**Background**

A brand that sells radio-control parts online needs its own micro servo with metal gears, of the 17 g class, for model aircraft and small robots. Buyers fit it themselves in place of a worn one. Most returns come from stripped gears, loose horns and torn leads, and each one costs more than the sale earns. The product is middle-priced: every piece must justify its cost, but not at the expense of the gears.

**Goals**

- At 6 V: 0.34 N m at stall, 60° in 0.11 s unloaded (545°/s), and 0.11 N m held for long, enough for 1 kg on a 10 mm horn.
- 60° to either side, for pulses of 0.9 to 2.1 ms every 20 ms.
- Play at the horn of 2° at most.
- Limp without a signal. With the power off, turning the horn by hand past its travel does no harm.
- A tug on the lead doesn't reach its electrical joints.

**Constraints**

- 200,000 a year.
- Supply of 4.8 to 6 V from the receiver, at most 1.5 A at stall.
- Fits a tray opening of 32 x 12.5 mm, with its lead bent along the end. Two screws 36.2 mm apart hold it through rubber grommets with a 4.2 mm waist.
- At most 45 mm over the ears, 22 mm deep below their underside and 16 mm high above it, shaft included.
- At most 20 g without its lead.
- Takes stock horns: 25-tooth spline, 5.9 mm over the tips, M2.5 screw.
- Lead of 150 mm or more, with a three-pole plug for 0.64 mm pins at 2.54 mm.
- Dry, dusty use at 0 to 50 °C.
- The maker moulds plastics and cuts small gears. Its finest gear hob is module 0.3, and it can't trim moulding gates flush.

**Design reasoning**

## What the horn asks of the motor

1 kg at 10 mm is 9.81 × 0.010 = 0.098 N m, inside the lasting 0.11 N m. Stall sizes the teeth and speed sizes the ratio.

I take a brushed iron-core motor, 10 x 12 x 12 mm: 21,500 rpm free and 2.9 mN m at 6 V. Lead and bridge cost about 5%, which leaves 2.75 mN m. At 90% a mesh, a ratio of 206.7 through four meshes gives 2.75 × 206.7 × 0.9⁴ = 373 mN m, a tenth over the rating. Speed is 21,500 / 206.7 = 104 rpm, or 0.096 s for 60°. A 15 mm can would lift the whole train by 2 mm and add mass for torque that isn't needed.

## Four meshes in an 11.6 mm case

The opening is 12.5 mm wide, so the case is 11.6 mm at the top and 11.86 mm at its widest. That leaves wheels of about 9.6 mm. The meshes are 9:45 at module 0.2, 13:52 at 0.18, 9:30 at 0.3 and 10:31 at 0.3.

| Choice | Taken | Alternative | Why it loses |
|---|---|---|---|
| Number of meshes | four, 206.7:1 | three, without the 13:52 pair, 51.7:1 | the motor would need 340 / (51.7 × 0.9³) = 9.0 mN m |
| Gear axes | first and third gears share a pin; the second stands over the motor | all in a row | 23.25 mm from output to motor, plus 6 mm of motor and 4.5 mm of angle sensor, is 33.75 mm before any wall, in a 32 mm opening |
| Output gear | steel wheel with a pressed-in spline shaft | one piece | the 25-tooth spline is finer than our hob |
| Upper bearing | bronze bush, 6 x 9.2 mm | 6 x 10 mm ball bearing | it leaves 0.55 mm of wall in the 11.1 mm neck, and costs more |

Pinions are shifted outward and wheels inward. The output wheel is then 9.63 mm across instead of 9.9, and the wall beside it keeps 0.8 mm.

The motor and the second pin stand 0.025 and 0.02 mm closer than the true centre distances, because tooth force opens the bearing plays by that much.

## Teeth that survive a stall

The torque after each mesh is 12.4, 44.6, 134 and 373 mN m. At the output's 4.65 mm pitch radius, that makes 373 / 4.65 = 80 N on a tooth 3 mm wide. 80 / (3 × 0.3) is 89 MPa; a form factor of about 5 makes it 445 MPa. Brass yields at 310, tempered 42CrMo4 at about 900. The third wheel comes to 30 / (1.4 × 0.3) × 5 = 357 MPa, so it is steel too. By the same sum the first two wheels stay at about 86 and 265 MPa, below brass's yield; the second's fatigue life under repeated stalls is still to be worked out.

Each of the first three wheels is pressed over a stub on its pinion, where the pinion's own teeth, turned down, key it. The motor pinion has only 0.24 mm between bore and tooth root, too thin for a plain press, so a knurl on the shaft holds it.

## Holding the output upright

A 10 mm horn at stall pulls sideways with 373 / 10 = 37 N, at mid-spline. The output wheel carries two journals, in bushes 12.55 mm apart between centres. If horn and tooth forces add up, the upper bush takes 37 × 16.5 / 12.55 + 85 × 9.35 / 12.55 = 112 N. Over 6 x 2.15 mm of contact that is 8.7 MPa. Even at 104 rpm, or 0.033 m/s, it makes 0.28 MPa m/s, against about 1.8 for oiled bronze. If they oppose each other, the lower bush takes 33 N, and the 2.48 mm spigot bends at 33 × 7.85 / 1.50 = 173 MPa.

A 1.5 mm steel pin hangs from the wheel into a curved slot in the case and stops it at 90° to either side. At stall it bears 373 / 3.05 = 122 N, and presses the slot's end with 122 / (1.5 × 2.2) = 37 MPa. This push also puts about 70 N on the lower bush and bends the spigot at 70 × 7.85 / 1.50 = 366 MPa, well below the steel's yield.

## Reading the horn's angle, not the gears'

A 300° potentiometer sits under the deck on the output's own spigot, so no gear play lies between horn and sensor. A sprung leaf in its D-hole takes up the fit. The stops keep it inside its track.

The board, 14 x 9.6 mm, lies beside the motor. A controller compares pulse and wiper, and a four-transistor bridge drives the motor. The command input is held low if its wire opens.

## Materials and processes at 200,000 a year

| Piece | Material | Process, and what it asks of the shape |
|---|---|---|
| Top cover, middle case, bottom cover | PA6-GF30 | injection moulded; drafted walls of about 1 mm; a slide for the lead's end wall; gates in dimples and on a hidden rib, as they can't be trimmed flush |
| First and second wheels | brass C360 | drilled and parted from bought hobbed rod, broached; too fine for our hob |
| Motor pinion, first pinion | brass C360 | drawn pinion rod, turned or parted, reamed |
| Third wheel, second and third pinions | 42CrMo4, tempered bar | turned, hobbed, the wheel's hole broached; no later heat treatment to move the bores |
| Output wheel | 42CrMo4, tempered bar | both journals turned in one chucking, then milled, broached, reamed, hobbed |
| Output shaft | brass C360 | drawn spline rod, turned, tapped; two flats milled on the shank |
| Output bush | sintered bronze | pressed, sintered, sized, oiled |
| Control board | FR4 | etched and populated in a panel |
| Label | PET | die cut |

Motor, potentiometer, pins, lower bush, nylon thrust washer, plug and four 1.4 x 21 mm screws are bought.

## Wires that never cross a moving part

The 180 mm ribbon leaves through a notch that is open to the lower seam, so it slides in already soldered. A tongue on the bottom cover closes the notch. Hot-melt round the lead bears on the end wall when the lead is pulled. Two motor wires and three sensor wires have loops that let the board hang 12 mm lower for soldering.

## Stacked from the deck up, then closed from below

1. Lower bush and pins go into the middle case; the motor is glued in from below.
2. Gears one, two and three drop on, then the output gear.
3. The top cover comes straight down. Lips 2.4 mm high centre it before the main pin enters the last 1.6 mm.
4. The potentiometer goes onto the spigot from below, then the board, bottom cover and screws.

For new gears, the screws come out and the top cover lifts off. The output gear draws out of the sensor by hand, with nothing unsoldered.

## Check against the brief

| Target | Verdict |
|---|---|
| 0.34 N m at stall | 0.37 by calculation, at 90% a mesh; to be tested |
| 60° in 0.11 s | to be tested; 0.096 s at the motor's free speed, without gear friction, start or settling |
| 0.11 N m for long, 1 kg at 10 mm | to be tested; about 0.36 A, so 0.36² × 4.7 = 0.6 W of heat in the motor |
| ±60° for 0.9 to 2.1 ms; limp without signal | to be tested; the controller's firmware is still to be written |
| Play of 2° | to be tested; estimate 1.5° |
| Turned by hand past its travel | to be tested; it stops at 90°, the sensor is good for 150°, and the slot's end bears 37 MPa at 0.37 N m, but a hand can twist harder, so the drum behind the slot must be worked out for a hand's torque |
| Tug on the lead | to be tested |
| 4.8 to 6 V, 1.5 A | met; 6 / 4.7 = 1.28 A in the motor at stall, and 6 / 4.33 = 1.39 A with the winding at 0 °C |
| Opening 32 x 12.5 mm | met; 29.96 x 11.86 mm with the lead's rim; pushed to the far end while it goes in, the case leaves 2.0 mm for the 1.2 mm ribbon |
| Grommets at 36.2 mm | met; open holes of 4.3 mm |
| 45 long, 22 below, 16 above | met; 40.4, 19.4 to the screw heads, 14.3 mm |
| 20 g | 17.5 g budgeted; to be weighed |
| Stock horns | met; 25 teeth, 5.9 mm, M2.5; whether the screw keeps the horn tight is to be tested |
| Lead and plug | met; 180 mm, three sockets for 0.64 mm pins at 2.54 mm |
| Dust, 0 to 50 °C | to be tested |
| 200,000 a year, middle price | processes suit the volume; not costed |

Weak spots still open:

- There is no clutch. About 0.0446 × 310 / 265 × 10.33 / 0.9² = 0.67 N m forced on the powered horn takes the second wheel's brass teeth to yield. The brand has yet to say what shock the horn must take; if it is more, this wheel must be steel, and past 0.373 × 900 / 445 = 0.75 N m the output wheel's teeth must be wider or stronger too.
- The steel flanks aren't hardened, and will bed in at stall. If that takes the play past 2°, they need nitriding.
- The gap round the output stem is open, so dust can reach the upper bush. It needs a sealing ring, which isn't in the model yet.
- A 2% clock error shifts neutral by 0.03 ms, which is 3°. The controller needs a closer clock, or calibration.

design.py (build123d, millimetres) builds the pieces and their assembly, and ends with product, the parts list, where each made piece names the folder of its shop programs. Its other words: bodies: what moves as one, the first standing still; joins: how the copies of a body hold; joints: a tree, each at 0 in the pose drawn; couples: gears, screws, belts and cables; cables: drawn only; order: each copy with the way it comes from, and how far; show: about six seconds of the product at work; in_place: wound, tied or threaded where it sits; yearly: how many are made in a year; spec: the ratings, loads, sizes and flows of such a product; drives: what moves each axis; tools: tool points with their payload; tolerances: datums, sizes and fits that matter, by piece. Part 1 of 2:

FILE: design.py
"""17 g analog servo with metal gears: three mouldings, four spur meshes, a brushed motor, a potentiometer and one board.
x runs across the case, y along it with the lead at -y, and z up from the floor on which the screw heads stand."""

import math
from collections import namedtuple

from build123d import *


# Case
CASE_L, CASE_W, CORNER_R = 29.5, 11.6, 1.1  # at the upper seam
WALL, RIB, DRAFT, EDGE_R = 1.0, 0.8, 0.5, 0.3
BASE_Z, SCREW_SEAT_Z, LOWER_SEAM_Z, UPPER_SEAM_Z = 0.6, 1.16, 2.6, 17.3
SCREW_X, SCREW_Y, SCREW_D, SCREW_L, SCREW_HEAD_D = 4.4, 13.3, 1.4, 21, 2.7
SCREW_HOLE_D, PILOT_D, PILOT_DEPTH, BOSS_R = 1.6, 1.2, 5.8, 1.8
LIP_H, LIP_PLAY, NOOK_R, FLOOR_R = 0.6, 0.1, 0.4, 0.25
REGISTER_H, REGISTER_PLAY = 2.4, 0.01  # the deck's lips, which centre the top cover before it meets the pins
HEAD_RECESS_R, BASE_EDGE_R = 1.55, 0.4
DIMPLE_D, DIMPLE_DEPTH, GATE_PIP_D = 2.0, 0.25, 0.9
LEAD_Z, OPENING_W, OPENING_H, RIM_W, RIM_PROUD, RIM_Z = 6.3, 3.8, 1.2, 0.3, 0.2, 5.5

# Top cover
SHOULDER_Z, SLOPE_Y, SLOPE, SLOPE_BLEND_R = 25.0, 6.0, 6.5, 20
TURRET_D, TURRET_Z, NECK_D, NECK_Z, SPLINE_GAP_D = 12.7, 28.3, 11.1, 30.3, 6.2
LOBE_Y, LOBE_D, LOBE_Z, STEP_Z = 2.2, 8.2, 28.5, 26.5
PIP_D, PIP_Y, PIP_Z, LOBE_DIMPLE_Y = 2.4, 1.5, 28.9, 4.7
EAR_SPAN, EAR_W, EAR_Z, EAR_T, EAR_R, EAR_EDGE_R = 40.4, 10.4, 19.4, 2.0, 0.8, 0.2
MOUNT_PITCH, MOUNT_D, MOUTH_W = 36.2, 4.3, 2.7  # for rubber servo grommets with a 4.2 mm waist
EAR_RIM, EAR_POCKET, EJECTOR_D, EJECTOR_X, EJECTOR_Y = 0.6, 0.6, 1.2, 3.7, 17.4
LABEL_W, LABEL_L, LABEL_R, LABEL_T, LABEL_Y = 9.4, 5.4, 0.8, 0.1, 11.0

# Gear train, from the motor out: each pinion is shifted out and topped, and its wheel shifted in, in modules
Mesh = namedtuple("Mesh", "module pinion wheel width shift")
MESH_1 = Mesh(0.2, 9, 45, 0.8, 0.45)
MESH_2 = Mesh(0.18, 13, 52, 1.0, 0.65)  # shifted further, for a wall round the main pin
MESH_3 = Mesh(0.3, 9, 30, 1.4, 0.45)
MESH_4 = Mesh(0.3, 10, 31, 3.0, 0.45)
TOPPING, PRESSURE_ANGLE = 0.1, 20
BACKLASH, TIP_ROOM = 0.02, 0.16
PRESS, SLIP, UNIT_PLAY = 0.01, 0.02, 0.03  # on diameter: interference, running play, and play inside bought units
LEAD_IN, PIN_LEAD_IN, EASE = 0.3, 0.2, 0.1  # chamfers at fits and at the pins' shallow seats, and a broken edge
OUTPUT_Y = -4.75
MAIN_PIN_Y = OUTPUT_Y + MESH_4.module * (MESH_4.pinion + MESH_4.wheel) / 2
# second pin and motor stand closer by the plays that the tooth force opens, so the fine meshes run at their true distances and bear 0.06 more or 0.04 less
SECOND_PIN_Y = MAIN_PIN_Y + MESH_3.module * (MESH_3.pinion + MESH_3.wheel) / 2 - SLIP
MOTOR_Y = MAIN_PIN_Y + MESH_1.module * (MESH_1.pinion + MESH_1.wheel) / 2 - (SLIP + UNIT_PLAY) / 2
MAIN_PIN_D, MAIN_PIN_L, SECOND_PIN_D, SECOND_PIN_L, SECOND_PIN_Z = 1.5, 12.5, 1.2, 5, 19.05
PIN_BOSS_D, END_PLAY = 2.8, 0.1  # the pins stand tight in the deck and size on size in the cover
MAIN_BORE, SECOND_BORE = MAIN_PIN_D + SLIP, SECOND_PIN_D + SLIP  # a pressed-on wheel closes its pinion's bore by 0.006 at most
GEAR_1_Z, GEAR_2_Z, GEAR_3_Z, OUTPUT_Z = 17.5, 20.05, 21.45, 23.35  # undersides
PINION_1_L, PINION_2_L, PINION_3_L = GEAR_3_Z - GEAR_1_Z - END_PLAY, 2.9, 5.05
MOTOR_PINION_Z, MOTOR_PINION_L = 16.8, 1.6
KNURL_RIDGES, KNURL_H, KNURL_L = 12, 0.02, 1.4  # the motor shaft's ridges bite into the pinion, whose rim is too thin for a plain press

# Output
SPLINE_D, SPLINE_ROOT_D, SPLINE_TEETH, SPLINE_LAND, SPLINE_FLOOR = 5.9, 5.3, 25, 0.2, 0.08  # the standard 25T servo spline (Futaba type), for stock horns
SPLINE_Z, SPLINE_TOP_Z, SPLINE_CROWN = NECK_Z, 33.7, 0.3
HORN_THREAD, HORN_PITCH, HORN_THREAD_L, HORN_DRILL_L = 2.5, 0.45, 4.0, 5.0  # M2.5 horn screw
STEM_D, SHANK_D, SHANK_FLATS, SHANK_L, SHANK_CONE = 5.26, 4.0, 3.2, 4.0, 0.7
SOCKET_L, SHANK_PILOT_D, SOCKET_DRILL_L = 4.2, 3.15, 4.6  # the shank's hole in the wheel, and the chip room under it
SHANK_PRESS, JOURNAL_PLAY = 0.02, 0.04  # on diameter, as cut: the shank swells the journal, and the turret closes the bush
BUSH_BORE, BUSH_D, BUSH_L, BUSH_PRESS, CEILING_Z = 6.0, 9.2, 2.7, 0.08, 27.0
BUSH_FLUTES, FLUTE_R, FLUTE_DEPTH = 16, 0.5, 0.1
LOWER_BUSH_BORE, LOWER_BUSH_D, LOWER_BUSH_L, LOWER_BUSH_PRESS, LOWER_BUSH_Z = 2.5, 5, 2, 0.04, 14.5
JOURNAL_D, JOURNAL_L, COLLAR_D, COLLAR_L, OUTPUT_FLOAT = BUSH_BORE - JOURNAL_PLAY, 3.1, 7.5, 0.2, 0.15
SPIGOT_D, SPIGOT_END_Z, SPIGOT_FLAT, SPIGOT_FLAT_L, SPIGOT_ROOM_D = LOWER_BUSH_BORE - SLIP, 12.0, 2.0, 2.4, 2.8
BUSH_Z, HUB_L, SPIGOT_L = OUTPUT_Z + MESH_4.width + COLLAR_L + OUTPUT_FLOAT, MESH_4.width + JOURNAL_L, OUTPUT_Z - SPIGOT_END_Z
SHANK_Z = OUTPUT_Z + HUB_L - SHANK_L
TRAVEL, STOP_ANGLE = 60, 90  # degrees to either side, as commanded and to the stop
STOP_R, STOP_PIN_D, STOP_PIN_L, STOP_PIN_DEPTH, STOP_HOLE_D, STOP_SLOT_W = 3.05, 1.5, 5, 2.4, 1.49, 1.8
WASHER_BORE, WASHER_D, WASHER_T = 2.45, 4.2, 0.25  # it clings to the spigot

# Deck, motor, potentiometer and board
DECK_Z, HOOD_ROOM_Z, DRUM_D, DRUM_FLAT_Y = 15.7, 18.55, 9.5, 2.2
GATE_Y, GATE_RIB_W = OUTPUT_Y - 5.8, 1.4  # a rib on the drum carries the gate, clear of the output wheel
MOTOR_D, MOTOR_FLATS, MOTOR_L, MOTOR_SHAFT_D, MOTOR_BOSS_D, MOTOR_BOSS_H = 12.0, 10.0, 12.0, 1.0, 4.0, 0.7
MOTOR_TAG_Y, MOTOR_TAG_L, ARMATURE_D, ARMATURE_L, POCKET_PLAY = 4.2, 1.2, 7.4, 8.0, 0.1
POT_D, POT_H, POT_TAB_W, POT_TAB_Y, POT_PITCH, POT_TAG_L = 9.0, 3.4, 5.2, 5.8, 1.8, 1.5
POT_Z, POT_RING_H, POT_PLAY = LOWER_BUSH_Z - EASE, 2.0, 0.3  # it centres itself on the spigot before it is glued
POT_HUB_D, POT_LEAF_T, POT_GRIP = 4.4, 0.3, 0.03  # a leaf in its plastic hub presses on the spigot's flat, and slides at about 5 N
MOTOR_RIB_X, MOTOR_RIB_Z = 2.2, 8.0
BOARD_W, BOARD_L, BOARD_T, BOARD_Y, BOARD_Z = 9.6, 14.0, 0.8, -6.75, LOWER_SEAM_Z + LIP_H
LEDGE_YS, LEDGE_X, STACK_PLAY, MOTOR_REST_L = (-10.4, -1.0), 4.2, 0.15, 3.0
ANCHOR_W, ANCHOR_L, ANCHOR_H = 5.0, 4.2, 3.6
LEAD_PADS = [(x, -10.2) for x in (-1.4, 0, 1.4)]  # ground, supply, signal
POT_PADS = [(x, -0.9) for x in (-1.4, 0, 1.4)]  # ground, wiper, 3.3 V
MOTOR_PADS = [(x, -10.1) for x in (-3.5, 3.5)]
WIRE_BEND_R, LOOP_Y, LOOP_Z = 1.85, -5.5, 6.5  # the inner wires' service loops

# Lead: 180 mm of three-wire ribbon, wound to a coil behind the case, and a JR receiver plug for 0.64 mm pins at 2.54 mm
WIRE_D, INNER_WIRE_D, LEAD_RISE = 1.2, 0.6, (0, -0.5, 0.85)
LEAD_OUT, LEAD_TURN_R, COIL_Y, COIL_R, COIL_PITCH, COIL_TURNS, PLUG_GAP = 8.5, 4.5, 12, 6, 4, 3, 9
PLUG_W, PLUG_L, PLUG_T, PLUG_PITCH, CONTACT_W, CONTACT_L = 7.9, 14.0, 2.6, 2.54, 1.6, 11.5

SCREWS = [(sx * SCREW_X, sy * SCREW_Y) for sy in (-1, 1) for sx in (-1, 1)]
LEAN = math.tan(math.radians(DRAFT))
FLARE = (UPPER_SEAM_Z - LOWER_SEAM_Z) * LEAN  # how far the middle case widens down to the lower seam
MOTOR_END_Z = DECK_Z - MOTOR_L
TOWER_Z = OUTPUT_Z - WASHER_T
TONGUE_Z = LEAD_Z - OPENING_H / 2
PLUG_AT = (2 * LEAD_TURN_R + COIL_TURNS * COIL_PITCH, COIL_Y + PLUG_GAP, PLUG_T / 2)
SLOPE_PLANE = Plane((0, SLOPE_Y, SHOULDER_Z), x_dir=(1, 0, 0), z_dir=(0, math.sin(math.radians(SLOPE)), math.cos(math.radians(SLOPE))))
LABEL_PLANE = Plane(SLOPE_PLANE.location * Pos(0, LABEL_Y - SLOPE_Y, -LABEL_T))
ON_BASE = (Align.CENTER, Align.CENTER, Align.MIN)
HANGING = (Align.CENTER, Align.CENTER, Align.MAX)


def root_r(module, teeth, shift):
    return module * (teeth / 2 - 1.25 + shift)


def pinion_r(mesh):
    return mesh.module * (mesh.pinion / 2 + 1 + mesh.shift - TOPPING)


def wheel_r(mesh):
    return mesh.module * (mesh.wheel / 2 + 1 - mesh.shift)


def stub_r(mesh):
    """A pinion's teeth are turned down to half their depth where they key its wheel."""
    return pinion_r(mesh) - mesh.module


def toothed(module, teeth, shift, top):
    """Involute teeth out to the radius top, the first on +x."""
    pressure = math.radians(PRESSURE_ANGLE)
    base, root = module * teeth / 2 * math.cos(pressure), root_r(module, teeth, shift)
    thickness = module * (math.pi / 2 + 2 * shift * math.tan(pressure)) - BACKLASH
    foot = base if base > root + module / 10 else root

    def flank(r, side, middle):
        roll = math.acos(min(base / r, 1))
        turn = middle + side * (thickness / (module * teeth) + math.tan(pressure) - pressure - math.tan(roll) + roll)
        return r * math.cos(turn), r * math.sin(turn)

    with BuildSketch() as outline:
        with BuildLine():
            for k in range(teeth):
                middle, following = 2 * math.pi * k / teeth, 2 * math.pi * (k + 1) / teeth
                for side in (-1, 1):
                    ThreePointArc(*(flank(r, side, middle) for r in (foot, (2 * foot + top) / 3, top)))
                    if foot > root:
                        Line(flank(root, side, middle), flank(foot, side, middle))
                RadiusArc(flank(top, -1, middle), flank(top, 1, middle), -top)
                RadiusArc(flank(root, 1, middle), flank(root, -1, following), -root)
        make_face()
    return outline.sketch


def pinion_outline(mesh):
    return toothed(mesh.module, mesh.pinion, mesh.shift, pinion_r(mesh))


def wheel_outline(mesh):
    return toothed(mesh.module, mesh.wheel, -mesh.shift, wheel_r(mesh))


def spline_outline():
    corners = []
    for k in range(SPLINE_TEETH):
        for d, width, place in ((SPLINE_D, SPLINE_LAND, k), (SPLINE_ROOT_D, SPLINE_FLOOR, k + 0.5)):
            turns = [2 * math.pi * place / SPLINE_TEETH + side * width / d for side in (-1, 1)]
            corners += [(d / 2 * math.cos(turn), d / 2 * math.sin(turn)) for turn in turns]
    with BuildSketch() as outline:
        Polygon(*corners, align=None)
    return outline.sketch


def flatted(d, flats):
    """A circle with two flats that face along y."""
    with BuildSketch() as outline:
        Circle(d / 2)
        Rectangle(2 * d, flats, mode=Mode.INTERSECT)
    return outline.sketch


def meshing(turn, teeth, mate_teeth, toward):
    """How far a mate that lies in the direction toward is turned, so that its teeth stand in this gear's gaps."""
    return toward + 180 - (180 - (toward - turn) * teeth) / mate_teeth


GEAR_3_TURN = meshing(0, MESH_4.wheel, MESH_4.pinion, 90)
GEAR_2_TURN = meshing(GEAR_3_TURN, MESH_3.wheel, MESH_3.pinion, 90)
GEAR_1_TURN = meshing(GEAR_2_TURN, MESH_2.wheel, MESH_2.pinion, -90)
MOTOR_TURN = meshing(GEAR_1_TURN, MESH_1.wheel, MESH_1.pinion, 90)


def drafted(outline, wide_z, narrow_z, angle=DRAFT, edge=0):
    """A prism that has this outline at wide_z and narrows with the mould's draft toward narrow_z; edge rounds its narrow end."""
    way = (0, 0, math.copysign(1, narrow_z - wide_z))
    with BuildPart() as prism:
        extrude(Pos(0, 0, wide_z) * outline, abs(narrow_z - wide_z), dir=way)
        draft(prism.faces().filter_by(lambda face: abs(face.normal_at().Z) < 0.5), Plane((0, 0, wide_z), z_dir=way), angle)
        if edge:
            fillet(prism.faces().sort_by(Axis.Z)[-1 if narrow_z > wide_z else 0].edges(), edge)
    return prism.part


def post(y, d, wide_z, narrow_z, edge=0, x=0):
    """A round post or core pin with draft, d across at wide_z; edge rounds its narrow end."""
    length = abs(narrow_z - wide_z)
    with BuildPart() as pin:
        with Locations(Plane((x, y, wide_z), x_dir=(0, -1, 0), z_dir=(0, 0, narrow_z - wide_z))):
            Cone(d / 2, d / 2 - length * LEAN, length, align=ON_BASE)
        if edge:
            fillet(pin.edges().group_by(Axis.Z)[-1 if narrow_z > wide_z else 0], edge)
    return pin.part


def seat(y, d, mouth_z, floor_z, lead_in=LEAD_IN, x=0):
    """A straight blind seat with a lead-in at its mouth."""
    with BuildPart() as pin:
        with Locations(Plane((x, y, mouth_z), x_dir=(1, 0, 0), z_dir=(0, 0, floor_z - mouth_z))):
            Cylinder(d / 2, abs(floor_z - mouth_z), align=ON_BASE)
            Cone(d / 2 + lead_in, d / 2, lead_in, align=ON_BASE)
    return pin.part


def case_outline(grow=0):
    with BuildSketch() as outline:
        RectangleRounded(CASE_W + 2 * grow, CASE_L + 2 * grow, CORNER_R + grow)
    return outline.sketch


def notched(width, length, screws, boss_r):
    """A rectangle less the screw bosses in its corners, with the nooks beside them rounded."""
    with BuildSketch() as outline:
        Rectangle(width - 2 * NOOK_R, length - 2 * NOOK_R)
        with Locations(*[(x + math.copysign(boss_r, x), y + math.copysign(boss_r, y)) for x, y in screws]):
            RectangleRounded(4 * boss_r + 2 * NOOK_R, 4 * boss_r + 2 * NOOK_R, boss_r + NOOK_R, mode=Mode.SUBTRACT)
        offset(amount=NOOK_R)
    return outline.sketch


def room_outline(grow=0):
    """The inside of the walls."""
    return notched(CASE_W - 2 * (WALL - grow), CASE_L - 2 * (WALL - grow), SCREWS, BOSS_R - grow)


def under_roof(drop):
    """All that lies drop or more below the shoulder and its slope."""
    far = CASE_L
    with BuildPart() as below:
        with BuildSketch(Plane.YZ) as side:
            Polygon((-far, 0), (far, 0), (far, SHOULDER_Z - drop - (far - SLOPE_Y) * math.tan(math.radians(SLOPE))),
                    (SLOPE_Y, SHOULDER_Z - drop), (-far, SHOULDER_Z - drop), align=None)
            fillet(side.vertices().sort_by(Axis.X)[2], SLOPE_BLEND_R)
        extrude(amount=CASE_W, both=True)
    return below.part


def roof_rim(body):
    roof = body.faces().filter_by(lambda face: face.normal_at().Z > 0.5)
    return [edge for edge in roof.edges() if sum(edge in face.edges() for face in roof) == 1]


def gear_room():
    """The hollow of the top cover, with its pin bosses and seats; the walls thin to 0.8 beside the largest wheels"""
    spread = (CEILING_Z - UPPER_SEAM_Z) * LEAN
    main_boss_z, second_boss_z = GEAR_3_Z + PINION_3_L + END_PLAY, GEAR_2_Z + PINION_2_L + END_PLAY
    with BuildPart() as room:
        add(drafted(room_outline(), UPPER_SEAM_Z, SHOULDER_Z))
        add(under_roof(WALL), mode=Mode.INTERSECT)
        fillet(roof_rim(room.part), FLOOR_R)
        for y, mesh, top_z, edge in ((SECOND_PIN_Y, MESH_2, GEAR_3_Z + WALL, FLOOR_R), (MAIN_PIN_Y, MESH_3, OUTPUT_Z, FLOOR_R), (OUTPUT_Y, MESH_4, CEILING_Z, 0)):
            add(post(y, 2 * (wheel_r(mesh) + TIP_ROOM) + spread / 2, UPPER_SEAM_Z, top_z, edge))
        add(post(LOBE_Y, LOBE_D - 2 * WALL, SHOULDER_Z - 2 * WALL, CEILING_Z, FLOOR_R))
        add(seat(OUTPUT_Y, BUSH_D - BUSH_PRESS, CEILING_Z, BUSH_Z + BUSH_L))
        add(post(MAIN_PIN_Y, PIN_BOSS_D, CEILING_Z + LEAD_IN, main_boss_z), mode=Mode.SUBTRACT)
        add(post(SECOND_PIN_Y, PIN_BOSS_D, SHOULDER_Z, second_boss_z), mode=Mode.SUBTRACT)
        add(seat(MAIN_PIN_Y, MAIN_PIN_D, main_boss_z, DECK_Z + MAIN_PIN_L + END_PLAY, PIN_LEAD_IN))
        add(seat(SECOND_PIN_Y, SECOND_PIN_D, second_boss_z, SECOND_PIN_Z + SECOND_PIN_L + END_PLAY, PIN_LEAD_IN))
        add(post(OUTPUT_Y, SPLINE_GAP_D, BUSH_Z + BUSH_L, NECK_Z))
    return room.part


def pilot_holes():
    """For the four thread-forming screws"""
    return [seat(y, PILOT_D, UPPER_SEAM_Z, UPPER_SEAM_Z + PILOT_DEPTH, LEAD_IN, x) for x, y in SCREWS]


def ears():
    """Both mounting ears, with their open holes, and pockets and ejector marks underneath."""
    holes = [(0, side * MOUNT_PITCH / 2) for side in (-1, 1)]
    with BuildPart() as plate:
        with BuildSketch(mode=Mode.PRIVATE) as plan:
            RectangleRounded(EAR_W, EAR_SPAN, EAR_R)
        add(drafted(plan.sketch, EAR_Z, EAR_Z + EAR_T, edge=EAR_EDGE_R))
        for _, y in holes:
            add(post(y, MOUNT_D, EAR_Z + EAR_T, EAR_Z), mode=Mode.SUBTRACT)
        with Locations(*[(0, side * EAR_SPAN / 2, EAR_Z) for side in (-1, 1)]):
            Box(MOUTH_W, MOUNT_D, EAR_T, align=ON_BASE, mode=Mode.SUBTRACT)
        with BuildSketch(Plane.XY.offset(EAR_Z)) as pockets:
            RectangleRounded(EAR_W - 2 * EAR_RIM, EAR_SPAN - 2 * EAR_RIM, EAR_R / 2)
            Rectangle(EAR_W, CASE_L + 2 * EAR_RIM, mode=Mode.SUBTRACT)
            Rectangle(MOUNT_D, EAR_SPAN, mode=Mode.SUBTRACT)
            with Locations(*holes):
                Circle(MOUNT_D / 2 + EAR_RIM, mode=Mode.SUBTRACT)
        extrude(pockets.sketch, EAR_POCKET, mode=Mode.SUBTRACT)
        with Locations((0, 0, EAR_Z + EAR_POCKET)), GridLocations(2 * EJECTOR_X, 2 * EJECTOR_Y, 2, 2):
            Cylinder(EJECTOR_D / 2, EASE, align=ON_BASE, mode=Mode.SUBTRACT)
    return plate.part


def top_cover_skin():
    sides = drafted(case_outline(), EAR_Z, NECK_Z + WALL)
    foot_z = SHOULDER_Z - WALL
    with BuildSketch() as step:
        slant = math.asin((TURRET_D - LOBE_D) / 2 / (LOBE_Y - OUTPUT_Y))
        touches = [(d / 2 * math.cos(slant), y + d / 2 * math.sin(slant)) for y, d in ((OUTPUT_Y, TURRET_D - EASE), (LOBE_Y, LOBE_D - EASE))]
        Polygon(*touches, *[(-x, y) for x, y in touches[::-1]], align=None)
    with BuildPart() as skin:
        add(sides)
        add(under_roof(0), mode=Mode.INTERSECT)
        fillet(roof_rim(skin.part), EDGE_R)
        add(post(OUTPUT_Y, TURRET_D, foot_z, TURRET_Z, EDGE_R) & sides)
        add(drafted(step.sketch, foot_z, STEP_Z) & sides)
        add(post(LOBE_Y, LOBE_D, foot_z, LOBE_Z, EDGE_R))
        add(post(OUTPUT_Y, NECK_D, TURRET_Z, NECK_Z, EDGE_R))
        with BuildPart() as pip:
            with BuildSketch(Plane.XY.offset(TURRET_Z)):
                with Locations((0, PIP_Y - PIP_D / 2)):
                    SlotCenterToCenter(PIP_D, PIP_D, rotation=90)
            extrude(amount=PIP_Z - TURRET_Z)
            fillet(pip.edges().group_by(Axis.Z)[-1], EDGE_R)
        add(pip.part)
        extrude(Pos(0, 0, UPPER_SEAM_Z) * case_outline(), EAR_Z - UPPER_SEAM_Z)
        add(ears())
        with Locations((0, LOBE_DIMPLE_Y, LOBE_Z)):
            Cylinder(DIMPLE_D / 2, DIMPLE_DEPTH, align=HANGING, mode=Mode.SUBTRACT)
        with Locations((0, LOBE_DIMPLE_Y, LOBE_Z - DIMPLE_DEPTH)):
            Cylinder(GATE_PIP_D / 2, DIMPLE_DEPTH / 2, align=ON_BASE)
        with BuildSketch(LABEL_PLANE) as recess:
            RectangleRounded(LABEL_W + 4 * EASE, LABEL_L + 4 * EASE, LABEL_R + 2 * EASE)
        extrude(recess.sketch, WALL, dir=(0, 0, 1), mode=Mode.SUBTRACT)
    return skin.part


def make_top_cover():
    with BuildPart() as cover:
        add(top_cover_skin())
        add(gear_room(), mode=Mode.SUBTRACT)
        add(pilot_holes(), mode=Mode.SUBTRACT)
    return cover.part


def block(x0, x1, y0, y1, wide_z, narrow_z):
    """A drafted rib."""
    with BuildSketch() as plan:
        with Locations(((x0 + x1) / 2, (y0 + y1) / 2)):
            Rectangle(abs(x1 - x0), abs(y1 - y0))
    return drafted(plan.sketch, wide_z, narrow_z)


def electronics_room():
    """The hollow of the middle case under its deck, with the pockets of motor and potentiometer and the board's ledges"""
    spread, half = (DECK_Z - LOWER_SEAM_Z) * LEAN, CASE_W / 2
    motor_r, ring_z = MOTOR_D / 2 + POCKET_PLAY / 2, POT_Z - POT_RING_H
    flat_y = math.sqrt(MOTOR_D ** 2 - MOTOR_FLATS ** 2) / 2 + 2 * EASE
    nose_y = MOTOR_Y - math.sqrt(motor_r ** 2 - MOTOR_RIB_X ** 2)
    with BuildPart() as room:
        add(drafted(room_outline(FLARE), LOWER_SEAM_Z, DECK_Z, edge=FLOOR_R))
        flat_x = (MOTOR_FLATS + POCKET_PLAY) / 2 + spread
        add(block(-flat_x, flat_x, MOTOR_Y - flat_y, MOTOR_Y + flat_y, LOWER_SEAM_Z, DECK_Z))
        # the potentiometer's ring, open where its terminal tab keys it, and the boss that it seats on
        add(block(-half, half, OUTPUT_Y - POT_D / 2 - RIB / 2, MOTOR_Y - motor_r - EASE, DECK_Z, ring_z) & post(OUTPUT_Y, POT_D + POT_PLAY + 2 * WALL, DECK_Z, ring_z), mode=Mode.SUBTRACT)
        add(seat(OUTPUT_Y, POT_D + POT_PLAY, ring_z, DECK_Z))
        add(block(-(POT_TAB_W + POT_PLAY) / 2, (POT_TAB_W + POT_PLAY) / 2, OUTPUT_Y - POT_TAB_Y - RIB, OUTPUT_Y, ring_z, DECK_Z))
        add(post(OUTPUT_Y, LOWER_BUSH_D + 2 * WALL, DECK_Z, POT_Z), mode=Mode.SUBTRACT)
        # three ribs round the motor, and the ledges over the board
        add(block(-RIB / 2, RIB / 2, MOTOR_Y + motor_r, CASE_L / 2, DECK_Z, MOTOR_RIB_Z), mode=Mode.SUBTRACT)
        for side in (-1, 1):
            add(block(side * MOTOR_RIB_X, side * half, nose_y - WALL, nose_y, DECK_Z, MOTOR_RIB_Z), mode=Mode.SUBTRACT)
            for y in LEDGE_YS:
                add(block(side * (LEDGE_X - spread), side * half, y - WALL / 2, y + WALL / 2, DECK_Z, BOARD_Z + BOARD_T + STACK_PLAY), mode=Mode.SUBTRACT)
        # one half of the mould forms the seats of motor, main pin and lower bush, which fixes their distances; the motor's boss fits size on size
        add(seat(MOTOR_Y, MOTOR_BOSS_D, DECK_Z, HOOD_ROOM_Z))
        with Locations((0, MAIN_PIN_Y, DECK_Z)):
            Cylinder((MAIN_PIN_D - PRESS) / 2, GEAR_1_Z - END_PLAY - PIN_LEAD_IN - DECK_Z, align=ON_BASE)
        add(seat(OUTPUT_Y, LOWER_BUSH_D - LOWER_BUSH_PRESS, POT_Z, LOWER_BUSH_Z + LOWER_BUSH_L))
    return room.part


def screw_holes(low_z, high_z):
    """Clearance holes, each from two core pins that meet half way."""
    middle = (low_z + high_z) / 2
    return [post(y, SCREW_HOLE_D + 2 * (middle - low_z) * LEAN, end, middle, x=x) for x, y in SCREWS for end in (low_z, high_z)]


def wheel_rooms():
    """What the drum leaves free round the third wheel, and the hood round the first"""
    return [post(MAIN_PIN_Y, 2 * (wheel_r(MESH_3) + TIP_ROOM) + 2 * (TOWER_Z - GEAR_3_Z) * LEAN, TOWER_Z, UPPER_SEAM_Z),
            post(MAIN_PIN_Y, 2 * (wheel_r(MESH_1) + TIP_ROOM) + 2 * (GEAR_2_Z - GEAR_1_Z) * LEAN, GEAR_2_Z, UPPER_SEAM_Z)]


def stop_slot():
    """The stop pin's way; its round ends cradle the pin."""
    swing = STOP_ANGLE - math.degrees((STOP_SLOT_W - STOP_PIN_D) / 2 / STOP_R)
    with BuildSketch() as slot:
        SlotArc(Edge.make_circle(STOP_R, Plane((0, OUTPUT_Y, 0)), 270 - swing, 270 + swing), STOP_SLOT_W)
    return slot.sketch


def deck_features():
    """What stands on the deck: lips, the hood with the second pin's seat, and the drum that takes the output's thrust and stops it"""
    hood_z = GEAR_2_Z - END_PLAY
    third_wheel, first_wheel = wheel_rooms()
    with BuildPart() as drum:
        add(post(OUTPUT_Y, DRUM_D, UPPER_SEAM_Z, TOWER_Z))
        add(block(-CASE_W, CASE_W, -CASE_L, OUTPUT_Y + DRUM_FLAT_Y, UPPER_SEAM_Z, TOWER_Z), mode=Mode.INTERSECT)
        add(block(-GATE_RIB_W / 2, GATE_RIB_W / 2, GATE_Y - GATE_RIB_W / 2, OUTPUT_Y - STOP_R, UPPER_SEAM_Z, TOWER_Z))
        add(drafted(stop_slot(), TOWER_Z, UPPER_SEAM_Z), mode=Mode.SUBTRACT)
        add(third_wheel, mode=Mode.SUBTRACT)
        add(block(-SPIGOT_ROOM_D / 2 + EASE, SPIGOT_ROOM_D / 2 - EASE, OUTPUT_Y, MAIN_PIN_Y, TOWER_Z, UPPER_SEAM_Z), mode=Mode.SUBTRACT)
    with BuildPart() as lips:
        add(drafted(room_outline(-REGISTER_PLAY), UPPER_SEAM_Z, UPPER_SEAM_Z + REGISTER_H))
        chamfer(lips.edges().group_by(Axis.Z)[-1], LEAD_IN)
        add(drafted(room_outline(-RIB - EASE), UPPER_SEAM_Z + REGISTER_H, UPPER_SEAM_Z), mode=Mode.SUBTRACT)
        add(block(-CASE_W, CASE_W, OUTPUT_Y - STOP_R - RIB, SECOND_PIN_Y + WALL, UPPER_SEAM_Z + REGISTER_H, UPPER_SEAM_Z), mode=Mode.SUBTRACT)
    with BuildPart() as features:
        add(post(MOTOR_Y, MOTOR_BOSS_D + 2 * WALL, UPPER_SEAM_Z, hood_z))
        add(first_wheel, mode=Mode.SUBTRACT)
        add([drum.part, lips.part])
        add(post(MAIN_PIN_Y, PIN_BOSS_D, UPPER_SEAM_Z, GEAR_1_Z - END_PLAY))
    return features.part


def lead_opening():
    """A notch that is open to the lower seam, so that the lead slides up it with the board; the bottom cover's tongue shuts it below the rim"""
    with BuildPart() as opening:
        with BuildSketch(Plane.XZ.offset(CASE_L / 2 + WALL)) as notch:
            with Locations((0, LOWER_SEAM_Z)):
                Rectangle(OPENING_W, TONGUE_Z + OPENING_H - LOWER_SEAM_Z, align=(Align.CENTER, Align.MIN))
                Trapezoid(OPENING_W + 2 * LEAD_IN, LEAD_IN, 45, align=(Align.CENTER, Align.MIN))
            fillet(notch.vertices().group_by(Axis.Y)[-1], 2 * EASE)
        extrude(amount=-2 * WALL - FLARE)
    return opening.part


def make_middle_case():
    with BuildPart() as case:
        add(drafted(case_outline(FLARE), LOWER_SEAM_Z, UPPER_SEAM_Z))
        add(deck_features())
        with BuildSketch(Plane.XZ.offset(CASE_L / 2)):
            with Locations((0, RIM_Z)):
                RectangleRounded(OPENING_W + 2 * RIM_W, TONGUE_Z + OPENING_H + RIM_W - RIM_Z, EASE, align=(Align.CENTER, Align.MIN))
        extrude(amount=FLARE + RIM_PROUD)
        add(electronics_room(), mode=Mode.SUBTRACT)
        add(screw_holes(LOWER_SEAM_Z, UPPER_SEAM_Z), mode=Mode.SUBTRACT)
        add(lead_opening(), mode=Mode.SUBTRACT)
        add(post(OUTPUT_Y, SPIGOT_ROOM_D, TOWER_Z, LOWER_BUSH_Z + LOWER_BUSH_L), mode=Mode.SUBTRACT)
        add(seat(MAIN_PIN_Y, MAIN_PIN_D - PRESS, GEAR_1_Z - END_PLAY, DECK_Z, PIN_LEAD_IN), mode=Mode.SUBTRACT)
        add(seat(SECOND_PIN_Y, SECOND_PIN_D - PRESS, GEAR_2_Z - END_PLAY, SECOND_PIN_Z, EASE), mode=Mode.SUBTRACT)
    return case.part


def make_bottom_cover():
    with BuildPart() as cover:
        add(drafted(case_outline(), LOWER_SEAM_Z, BASE_Z, 2 * DRAFT, BASE_EDGE_R))
        with BuildSketch(Plane.XY.offset(BASE_Z)):
            with Locations(*[(x + math.copysign(HEAD_RECESS_R, x), y + math.copysign(HEAD_RECESS_R, y)) for x, y in SCREWS]):
                RectangleRounded(4 * HEAD_RECESS_R, 4 * HEAD_RECESS_R, HEAD_RECESS_R)
        extrude(amount=SCREW_SEAT_Z - BASE_Z, mode=Mode.SUBTRACT)
        # the lip locates the cover and carries the board; two rests on it back up the motor's glue
        extrude(Pos(0, 0, LOWER_SEAM_Z) * room_outline(FLARE - LIP_PLAY), LIP_H)
        chamfer(cover.edges().group_by(Axis.Z)[-1], EASE)
        with Locations((0, MOTOR_Y, BOARD_Z)):
            Box(CASE_W - 2 * (WALL + EASE), MOTOR_REST_L, MOTOR_END_Z - STACK_PLAY - BOARD_Z, align=ON_BASE)
        add(drafted(room_outline(FLARE - LIP_PLAY - RIB), MOTOR_END_Z, BASE_Z + WALL, edge=FLOOR_R), mode=Mode.SUBTRACT)
        # the tongue fills the lead's notch and pinches the lead
        with BuildPart() as tongue:
            add(block(EASE / 2 - OPENING_W / 2, OPENING_W / 2 - EASE / 2, -CASE_L / 2, WALL - FLARE + LIP_PLAY - CASE_L / 2, LOWER_SEAM_Z, TONGUE_Z))
            chamfer(tongue.edges().group_by(Axis.Z)[-1].filter_by(Axis.Y), PIN_LEAD_IN)
        add(tongue.part)
        with Locations(*[(x, y, BASE_Z) for x, y in SCREWS]):
            Cylinder(SCREW_HOLE_D / 2, BOARD_Z, align=ON_BASE, mode=Mode.SUBTRACT)
        with Locations((0, 0, BASE_Z)):
            Cylinder(DIMPLE_D / 2, DIMPLE_DEPTH, align=ON_BASE, mode=Mode.SUBTRACT)
            Cylinder(GATE_PIP_D / 2, DIMPLE_DEPTH, align=ON_BASE)
    return cover.part


def make_label():
    with BuildPart() as label:
        with BuildSketch():
            RectangleRounded(LABEL_W, LABEL_L, LABEL_R)
        extrude(amount=LABEL_T)
    return label.part


def keyed_hole(mesh):
    with BuildSketch() as hole:
        add(pinion_outline(mesh))
        Circle(stub_r(mesh) - PRESS / 2, mode=Mode.INTERSECT)
    return hole.sketch


def wheel(mesh, hole):
    """A wheel whose shaped hole carries the torque"""
    with BuildPart() as disc:
        extrude(wheel_outline(mesh), mesh.width)
        extrude(hole, mesh.width, mode=Mode.SUBTRACT)
    return disc.part


def stub_nose_r(mesh):
    """The stub's end is coned from the roots of its teeth, which so find their gaps in the wheel."""
    return root_r(mesh.module, mesh.pinion, mesh.shift) - SLIP


def pinion(mesh, length, stub_l, bore_d):
    """A pinion that runs on a pin; its wheel is pressed over the stub, up to the shoulder of the full teeth"""
    bore, stub, past = bore_d / 2, stub_r(mesh), 2 * pinion_r(mesh)
    with BuildPart() as gear:
        with BuildSketch(Plane.XZ):
            Polygon((bore, EASE), (bore + EASE, 0), (stub_nose_r(mesh), 0), (stub, LEAD_IN), (stub, stub_l), (past, stub_l), (past, length), (bore, length), align=None)
        revolve(axis=Axis.Z)
        extrude(pinion_outline(mesh), length, mode=Mode.INTERSECT)
    return gear.part


def make_first_wheel():
    """Parted from brass gear rod that is bought with its teeth hobbed, as the finest hob here is module 0.3."""
    return wheel(MESH_1, keyed_hole(MESH_2))


def make_second_wheel():
    """Parted from hobbed brass gear rod, like the first."""
    return wheel(MESH_2, keyed_hole(MESH_3))


def make_third_wheel():
    return wheel(MESH_3, keyed_hole(MESH_4))


def make_first_pinion():
    return pinion(MESH_2, PINION_1_L, MESH_1.width, MAIN_BORE)


def make_second_pinion():
    return pinion(MESH_3, PINION_2_L, MESH_2.width, SECOND_BORE)


def make_third_pinion():
    return pinion(MESH_4, PINION_3_L, MESH_3.width, MAIN_BORE)


def make_motor_pinion():
    with BuildPart() as gear:
        extrude(pinion_outline(MESH_1), MOTOR_PINION_L)
        Cylinder(MOTOR_SHAFT_D / 2, MOTOR_PINION_L, align=ON_BASE, mode=Mode.SUBTRACT)
        Cone(MOTOR_SHAFT_D / 2 + EASE, MOTOR_SHAFT_D / 2, EASE, align=ON_BASE, mode=Mode.SUBTRACT)
    return gear.part


def drilled(d, depth):
    """A blind hole with the drill's point, from z = 0 up."""
    with BuildPart() as hole:
        Cylinder(d / 2, depth, align=ON_BASE)
        with Locations((0, 0, depth)):
            Cone(d / 2, 0, d / 2 / math.tan(math.radians(70)), align=ON_BASE)
    return hole.part


def shank_hole():
    return flatted(SHANK_D - SHANK_PRESS, SHANK_FLATS)


def make_output_wheel():
    """The output's teeth between its two journals: the upper takes the shaft's shank, and the spigot below ends in a flat that turns the potentiometer"""
    with BuildPart() as gear:
        extrude(wheel_outline(MESH_4), MESH_4.width)
        Cylinder(COLLAR_D / 2, MESH_4.width + COLLAR_L, align=ON_BASE)
        Cylinder(JOURNAL_D / 2, HUB_L, align=ON_BASE)
        Cylinder(SPIGOT_D / 2, SPIGOT_L, align=HANGING)
        chamfer(gear.edges().group_by(Axis.Z)[-1], LEAD_IN)
        chamfer(gear.edges().group_by(Axis.Z)[0], SHANK_CONE)
        with Locations((0, SPIGOT_FLAT - SPIGOT_D / 2, -SPIGOT_L)):
            Box(SPIGOT_D, SPIGOT_D, SPIGOT_FLAT_L, align=(Align.CENTER, Align.MIN, Align.MIN), mode=Mode.SUBTRACT)
        extrude(Pos(0, 0, HUB_L) * shank_hole(), -SOCKET_L, mode=Mode.SUBTRACT)
        with Locations(Plane((0, 0, HUB_L), z_dir=(0, 0, -1))):
            add(drilled(SHANK_PILOT_D, SOCKET_DRILL_L), mode=Mode.SUBTRACT)
            Cone(SHANK_D / 2 + EASE, 0, SHANK_D / 2 + EASE, align=ON_BASE, mode=Mode.SUBTRACT)
        with Locations((0, -STOP_R)):
            add(drilled(STOP_HOLE_D, STOP_PIN_DEPTH), mode=Mode.SUBTRACT)
    return gear.part


def make_output_shaft():
    """Turned from drawn spline rod and pressed into its wheel, as no hob can cut this spline on a one-piece gear"""
    spline_z, top = SPLINE_Z - SHANK_Z, SPLINE_TOP_Z - SHANK_Z
    shank, stem, past = SHANK_D / 2, STEM_D / 2, SPLINE_D / 2 + 1.5 * SPLINE_CROWN
    with BuildPart() as shaft:
        with BuildSketch(Plane.XZ):
            Polygon((0, 0), (shank - SHANK_CONE, 0), (shank, SHANK_CONE), (shank, SHANK_L), (stem, SHANK_L), (stem, spline_z),
                    (past, spline_z + past - stem), (past, top - 2 * SPLINE_CROWN), (past - 3 * SPLINE_CROWN, top), (0, top), align=None)
        revolve(axis=Axis.Z)
        extrude(spline_outline(), top, mode=Mode.INTERSECT)
        with Locations(Plane((0, 0, top), z_dir=(0, 0, -1))):
            Cylinder(HORN_THREAD / 2, HORN_THREAD_L, align=ON_BASE, mode=Mode.SUBTRACT)
            add(drilled(HORN_THREAD - HORN_PITCH, HORN_DRILL_L), mode=Mode.SUBTRACT)
            Cone(HORN_THREAD / 2 + EASE, HORN_THREAD / 2, EASE, align=ON_BASE, mode=Mode.SUBTRACT)
        # the flats that key the wheel
        with Locations(*[(0, side * SHANK_FLATS) for side in (-1, 1)]):
            Box(SHANK_D, SHANK_FLATS, SHANK_L, align=ON_BASE, mode=Mode.SUBTRACT)
    return shaft.part


def bush_outline():
    """The cover's nylon settles into the flutes and keys the bush"""
    with BuildSketch() as outline:
        Circle(BUSH_D / 2)
        with PolarLocations(BUSH_D / 2 + FLUTE_R - FLUTE_DEPTH, BUSH_FLUTES):
            Circle(FLUTE_R, mode=Mode.SUBTRACT)
    return outline.sketch


def make_output_bush():
    with BuildPart() as bush:
        extrude(bush_outline(), BUSH_L)
        Cylinder(BUSH_BORE / 2, BUSH_L, align=ON_BASE, mode=Mode.SUBTRACT)
        Cone(BUSH_BORE / 2 + LEAD_IN, BUSH_BORE / 2, LEAD_IN, align=ON_BASE, mode=Mode.SUBTRACT)
    return bush.part


def make_lower_bush():
    """The output's second bearing, in the deck"""
    with BuildPart() as bush:
        Cylinder(LOWER_BUSH_D / 2, LOWER_BUSH_L, align=ON_BASE)
        Cylinder(LOWER_BUSH_BORE / 2, LOWER_BUSH_L, align=ON_BASE, mode=Mode.SUBTRACT)
        chamfer(bush.edges().filter_by(GeomType.CIRCLE), EASE)
    return bush.part


def board_outline():
    return notched(BOARD_W, BOARD_L, [(x, y - BOARD_Y) for x, y in SCREWS[:2]], BOSS_R)


def make_control_board():
    with BuildPart() as board:
        extrude(board_outline(), BOARD_T)
    return board.part


def make_lead_anchor():
    """Hot-melt round the lead, where it leaves the board; a pull draws it against the end wall"""
    wall_y, top_z = WALL - CASE_L / 2, BOARD_Z + BOARD_T
    with BuildPart() as anchor:
        with Locations((0, wall_y, top_z)):
            Box(ANCHOR_W, ANCHOR_L, ANCHOR_H, align=(Align.CENTER, Align.MIN, Align.MIN))
        fillet(anchor.edges().filter_by(Axis.Z) + anchor.edges().group_by(Axis.Z)[-1], EDGE_R)
        with BuildSketch(Plane.YZ) as way:
            with BuildLine():
                bend = Spline((LEAD_PADS[1][1], top_z), (wall_y, LEAD_Z), tangents=(LEAD_RISE[1:], (-1, 0)))
                Line(bend @ 0, bend @ 0 - bend % 0)
            trace(line_width=WIRE_D)
        extrude(way.sketch, LEAD_PADS[2][0] + WIRE_D / 2, both=True, mode=Mode.SUBTRACT)
    return anchor.part


def dowel(d, length):
    with BuildPart() as pin:
        Cylinder(d / 2, length, align=ON_BASE)
        chamfer(pin.edges().filter_by(GeomType.CIRCLE), d / 10)
    return pin.part


def make_main_pin():
    return dowel(MAIN_PIN_D, MAIN_PIN_L)


def make_second_pin():
    return dowel(SECOND_PIN_D, SECOND_PIN_L)


def make_stop_pin():
    return dowel(STOP_PIN_D, STOP_PIN_L)


def make_thrust_washer():
    with BuildPart() as washer:
        Cylinder(WASHER_D / 2, WASHER_T, align=ON_BASE)
        Cylinder(WASHER_BORE / 2, WASHER_T, align=ON_BASE, mode=Mode.SUBTRACT)
    return washer.part

def make_case_screw():
    """Pan head with a cross recess."""
    with BuildPart() as screw:
        Cylinder(SCREW_HEAD_D / 2, SCREW_SEAT_Z, align=ON_BASE)
        fillet(screw.edges().group_by(Axis.Z)[-1], SCREW_SEAT_Z / 2)
        Cylinder(SCREW_D / 2, SCREW_L, align=HANGING)
        chamfer(screw.edges().group_by(Axis.Z)[0], SCREW_D * 0.8, SCREW_D * 0.38, reference=screw.faces().filter_by(GeomType.CYLINDER).sort_by(Axis.Z)[0])
        for plane in (Plane.XZ, Plane.YZ):
            with BuildSketch(plane):
                with Locations((0, SCREW_SEAT_Z)):
                    Trapezoid(SCREW_HEAD_D * 0.62, SCREW_SEAT_Z * 0.75, 58, rotation=180, align=(Align.CENTER, Align.MIN))
            extrude(amount=SCREW_D / 7, both=True, mode=Mode.SUBTRACT)
    return screw.part


def make_motor_can():
    """The front face lies on z = 0"""
    with BuildPart() as can:
        with BuildSketch():
            Circle(MOTOR_D / 2)
            Rectangle(MOTOR_FLATS, MOTOR_D, mode=Mode.INTERSECT)
        extrude(amount=-MOTOR_L)
        fillet(can.edges().group_by(Axis.Z)[-1], EDGE_R)
        Cylinder(MOTOR_BOSS_D / 2, MOTOR_BOSS_H, align=ON_BASE)
        with Locations((0, 0, -MOTOR_L)):
            Cylinder(MOTOR_BOSS_D / 2, MOTOR_BOSS_H, align=HANGING)
            with Locations((0, -MOTOR_TAG_Y), (0, MOTOR_TAG_Y)):
                Box(1.2, 0.2, MOTOR_TAG_L, align=HANGING)
        with Locations((0, 0, -MOTOR_L / 2)):
            Cylinder(ARMATURE_D / 2 + 2 * EASE, ARMATURE_L + 2 * END_PLAY, mode=Mode.SUBTRACT)
        with Locations((0, 0, MOTOR_BOSS_H)):
            Cylinder((MOTOR_SHAFT_D + UNIT_PLAY) / 2, MOTOR_L + MOTOR_BOSS_H + END_PLAY, align=HANGING, mode=Mode.SUBTRACT)
    return can.part


def make_motor_rotor():
    with BuildPart() as rotor:
        with Locations((0, 0, -MOTOR_L)):
            Cylinder(MOTOR_SHAFT_D / 2, MOTOR_PINION_Z + MOTOR_PINION_L - MOTOR_END_Z, align=ON_BASE)
        chamfer(rotor.edges().group_by(Axis.Z)[-1], EASE)
        # a straight knurl, whose grooves take the brass that its ridges push aside
        with Locations((0, 0, MOTOR_PINION_Z - DECK_Z)):
            Cylinder(MOTOR_SHAFT_D, KNURL_L, align=ON_BASE, mode=Mode.SUBTRACT)
        with BuildSketch(Plane.XY.offset(MOTOR_PINION_Z - DECK_Z)):
            Polygon(*[Vector(MOTOR_SHAFT_D / 2 + (-1) ** k * KNURL_H, 0).rotate(Axis.Z, 180 * k / KNURL_RIDGES) for k in range(2 * KNURL_RIDGES)], align=None)
        extrude(amount=KNURL_L)
        with Locations((0, 0, -MOTOR_L / 2)):
            Cylinder(ARMATURE_D / 2, ARMATURE_L)
    return rotor.part


def make_potentiometer_body():
    """The face that seats on the deck's boss lies on z = 0"""
    with BuildPart() as body:
        with BuildSketch():
            Circle(POT_D / 2)
            Rectangle(POT_TAB_W, POT_TAB_Y, align=(Align.CENTER, Align.MAX))
        extrude(amount=-POT_H)
        with Locations((0, -POT_TAB_Y + RIB, -POT_H)), GridLocations(POT_PITCH, 0, 3, 1):
            Box(RIB, 0.25, POT_TAG_L, align=HANGING)
        with Locations((0, 0, -POT_H / 2)):
            Cylinder(POT_D / 2 - WALL + EASE, WALL + 2 * END_PLAY, mode=Mode.SUBTRACT)
        Cylinder((POT_HUB_D + UNIT_PLAY) / 2, POT_H, align=HANGING, mode=Mode.SUBTRACT)
    return body.part


def make_potentiometer_shaft():
    """Hollow, with a D-hole whose flat is a leaf: it follows the spigot without lost motion, and lets it slide"""
    leaf_y = SPIGOT_FLAT - POT_GRIP - SPIGOT_D / 2
    with BuildPart() as shaft:
        with Locations((0, 0, -POT_H / 2)):
            Cylinder(POT_D / 2 - WALL, WALL)  # the wiper's carrier
            Cylinder(POT_HUB_D / 2, POT_H - 2 * LEAD_IN)
        with BuildSketch():
            Circle(SPIGOT_D / 2)
            with Locations((0, leaf_y)):
                Rectangle(POT_HUB_D, POT_HUB_D, align=(Align.CENTER, Align.MIN), mode=Mode.SUBTRACT)
            with Locations((0, leaf_y + 1.5 * POT_LEAF_T)):
                SlotOverall(SPIGOT_D, POT_LEAF_T)
        extrude(amount=-POT_H, mode=Mode.SUBTRACT)
    return shaft.part


def make_plug_housing():
    """The wires enter at y = 0; three lances in a window hold the contacts, and two chamfers key the plug."""
    with BuildPart() as plug:
        Box(PLUG_W, PLUG_L, PLUG_T, align=(Align.CENTER, Align.MIN, Align.CENTER))
        chamfer(plug.edges().filter_by(Axis.Y).group_by(Axis.Z)[0], 0.5)
        with GridLocations(PLUG_PITCH, 0, 3, 1):
            Box(CONTACT_W, PLUG_L - WALL, CONTACT_W, align=(Align.CENTER, Align.MIN, Align.CENTER), mode=Mode.SUBTRACT)
            Box(WALL, 2 * PLUG_L, WALL, mode=Mode.SUBTRACT)
        with Locations((0, 9, PLUG_T / 2)):
            Box(PLUG_W - WALL, 2.2, WALL + EASE, mode=Mode.SUBTRACT)
        with Locations((0, 6.5, PLUG_T / 2)), GridLocations(PLUG_PITCH * 0.9, 0, 4, 1):
            Box(0.3, 3, WALL + EASE, mode=Mode.SUBTRACT)
    return plug.part


def make_plug_contact():
    with BuildPart() as contact:
        Box(CONTACT_W, CONTACT_L, CONTACT_W, align=(Align.CENTER, Align.MIN, Align.CENTER))
        with Locations((0, CONTACT_L)):
            Box(0.64, CONTACT_L, 0.64, mode=Mode.SUBTRACT)
    return contact.part


def lead_wire(k):
    """The way of one of the ribbon's wires (k = -1, 0, 1) from its hole in the board to its contact."""
    wall_y, turn_y = -CASE_L / 2, -CASE_L / 2 - LEAD_OUT
    back_x, floor_z = 2 * LEAD_TURN_R, WIRE_D / 2 + EASE
    # the ribbon's middle, its heading, and the way across it
    ribbon = [((0, wall_y + WALL, LEAD_Z), (0, -1, 0), (1, 0, 0)),
              ((0, wall_y - WALL, LEAD_Z), (0, -1, 0), (1, 0, 0)),
              ((0, wall_y - LEAD_OUT / 2, LEAD_Z + 0.2), (0, -1, 0.06), (1, 0, 0.2)),
              ((0, turn_y, LEAD_Z + 0.3), (0, -1, 0), (1, 0, 0.7)),
              ((LEAD_TURN_R, turn_y - LEAD_TURN_R, LEAD_Z), (1, 0, -0.1), (0.1, 0.4, 1)),
              ((back_x, turn_y, LEAD_Z - 1), (0, 1, -0.15), (0, 0.15, 1)),
              ((back_x, turn_y / 2, 2.5 * WIRE_D), (0, 1, -0.15), (0.5, 0.15, 1)),
              ((back_x, 0, 1.2 * WIRE_D), (0, 1, -0.1), (1, 0, 0.5))]
    for quarter in range(4 * COIL_TURNS + 1):
        sin, cos = math.sin(quarter * math.pi / 2), math.cos(quarter * math.pi / 2)
        ribbon.append(((back_x + COIL_PITCH * quarter / 4, COIL_Y + COIL_R * sin, floor_z + COIL_R * (1 - cos)), (COIL_PITCH / (2 * math.pi * COIL_R), cos, sin), (1, 0, 0)))
    way = [((*LEAD_PADS[k + 1], BOARD_Z + BOARD_T), LEAD_RISE)]
    way += [(tuple(Vector(at) + Vector(across).normalized() * k * WIRE_D), heading) for at, heading, across in ribbon]
    way += [((PLUG_AT[0] + k * PLUG_PITCH, PLUG_AT[1] + y, PLUG_AT[2]), (0, 1, 0)) for y in (0, PLUG_L - WALL - CONTACT_L)]
    return [["case", at, heading] for at, heading in way]


def pot_wire(k):
    """From its tag through one service loop into the board, which can so hang 12 mm lower for soldering."""
    (x, y), r = POT_PADS[k + 1], WIRE_BEND_R
    way = [((k * POT_PITCH, OUTPUT_Y - POT_TAB_Y + RIB, POT_Z - POT_H - POT_TAG_L), (0, 0.6, -0.8))]
    for quarter in range(5):
        sin, cos = math.sin(quarter * math.pi / 2), math.cos(quarter * math.pi / 2)
        way.append(((x + (quarter - 4) / 4 * (INNER_WIRE_D + EASE), LOOP_Y + r * sin, LOOP_Z + r * (1 - cos)), (0, cos, sin)))
    way += [((x, y - r, LOOP_Z), (0, 1, 0)), ((x, y, LOOP_Z - r), (0, 0, -1)), ((x, y, BOARD_Z + BOARD_T), (0, 0, -1))]
    return [["case", at, heading] for at, heading in way]


def motor_wire(k):
    """From the near (k = 0) or far tag, under the motor, up past the board's end and over it to its hole, with the same slack."""
    (x, y), r, low_z = MOTOR_PADS[k], WIRE_BEND_R, MOTOR_END_Z - MOTOR_TAG_L + INNER_WIRE_D / 2
    rise_y = BOARD_Y + BOARD_L / 2 + INNER_WIRE_D
    if k:
        way = [((0, MOTOR_Y + MOTOR_TAG_Y, low_z), (1, 0, 0)), ((x, MOTOR_Y + MOTOR_TAG_Y - x, low_z), (0, -1, 0)), ((x, rise_y + r, low_z), (0, -1, 0))]
    else:
        way = [((0, MOTOR_Y - MOTOR_TAG_Y, low_z), (-1, -0.3, 0))]
    way += [((x, rise_y, low_z + r), (0, 0, 1)), ((x, rise_y - r, LOOP_Z), (0, -1, 0)),
            ((x, y + r, LOOP_Z), (0, -1, 0)), ((x, y, LOOP_Z - r), (0, 0, -1)), ((x, y, BOARD_Z + BOARD_T), (0, 0, -1))]
    return [["case", at, heading] for at, heading in way]


if __name__ == "__main__":
    first_gear = Location((0, MAIN_PIN_Y, GEAR_1_Z), (0, 0, GEAR_1_TURN))
    second_gear = Location((0, SECOND_PIN_Y, GEAR_2_Z), (0, 0, GEAR_2_TURN))
    third_gear = Location((0, MAIN_PIN_Y, GEAR_3_Z), (0, 0, GEAR_3_TURN))
    case_screw, plug_contact = make_case_screw(), make_plug_contact()
    assembly = Compound(children=[
        Location() * make_middle_case(),  # Middle case-1
        Location() * make_top_cover(),  # Top cover-1
        Location() * make_bottom_cover(),  # Bottom cover-1
        *[Location((x, y, SCREW_SEAT_Z), (180, 0, 45)) * case_screw for x, y in SCREWS],  # Case screw
        LABEL_PLANE.location * make_label(),  # Label-1
        Location((0, MOTOR_Y, DECK_Z)) * make_motor_can(),  # Motor can-1
        Location((0, MOTOR_Y, DECK_Z)) * make_motor_rotor(),  # Motor rotor-1
        Location((0, MOTOR_Y, MOTOR_PINION_Z), (0, 0, MOTOR_TURN)) * make_motor_pinion(),  # Motor pinion-1
        Location((0, MAIN_PIN_Y, DECK_Z)) * make_main_pin(),  # Main pin-1
        Location((0, SECOND_PIN_Y, SECOND_PIN_Z)) * make_second_pin(),  # Second pin-1
        first_gear * make_first_wheel(),  # First wheel-1
        first_gear * make_first_pinion(),  # First pinion-1
        second_gear * make_second_wheel(),  # Second wheel-1
        second_gear * make_second_pinion(),  # Second pinion-1
        third_gear * make_third_wheel(),  # Third wheel-1
        third_gear * make_third_pinion(),  # Third pinion-1
        Location((0, OUTPUT_Y, OUTPUT_Z)) * make_output_wheel(),  # Output wheel-1
        Location((0, OUTPUT_Y, SHANK_Z)) * make_output_shaft(),  # Output shaft-1
        Location((0, OUTPUT_Y - STOP_R, OUTPUT_Z + STOP_PIN_DEPTH - STOP_PIN_L)) * make_stop_pin(),  # Stop pin-1
        Location((0, OUTPUT_Y, BUSH_Z)) * make_output_bush(),  # Output bush-1
        Location((0, OUTPUT_Y, LOWER_BUSH_Z)) * make_lower_bush(),  # Lower bush-1
        Location((0, OUTPUT_Y, TOWER_Z)) * make_thrust_washer(),  # Thrust washer-1
        Location((0, OUTPUT_Y, POT_Z)) * make_potentiometer_body(),  # Potentiometer body-1
        Location((0, OUTPUT_Y, POT_Z)) * make_potentiometer_shaft(),  # Potentiometer shaft-1
        Location((0, BOARD_Y, BOARD_Z)) * make_control_board(),  # Control board-1
        Location() * make_lead_anchor(),  # Lead anchor-1
        Location(PLUG_AT) * make_plug_housing(),  # Plug housing-1
        *[Location(PLUG_AT) * Pos(k * PLUG_PITCH, PLUG_L - WALL - CONTACT_L) * plug_contact for k in (-1, 0, 1)],  # Plug contact
    ])

MOTOR = "brushed iron-core DC motor 10 x 12 x 12, knurled shaft 1, 6 V, 4.7 ohm, 21500 rpm, stall 2.9 mN m at 1.3 A, suppressed by a ring varistor"
POTENTIOMETER = "servo potentiometer 9 mm, 5k linear, 300 deg, 0.05 W, hollow shaft with a sprung D-hole 2.5 x 2"
PLUG = "JR servo connector: DC power and signal plug, 3 crimped sockets at 2.54 mm, 6 V 3 A"
CASE = {"material": "PA6-GF30", "finish": "#2b3033 plastic"}
BRASS = {"material": "brass C360", "finish": "brass"}
STEEL = {"material": "alloy steel 42CrMo4", "finish": "steel"}  # cut from bar that is sold quenched and tempered, so bores and journals stay as cut; brass or bronze would yield at stall in the last two meshes
PIN = {"material": "hardened steel, 60 HRC", "finish": "ground steel"}
UP, DOWN = [0, 0, 1], [0, 0, -1]
PIN_BAND, BOSS_BAND, BUSH_BAND = 0.035, 0.04, 0.045  # to either side, on the moulded seats that carry the gears


def seat_bands(*seats):
    return {"features": [{"at": [0, y + d / 2, z], "size": [-band, band]} for y, z, d, band in seats]}


product = {
    "name": "17 g analog metal-gear servo",
    "yearly": 200000,
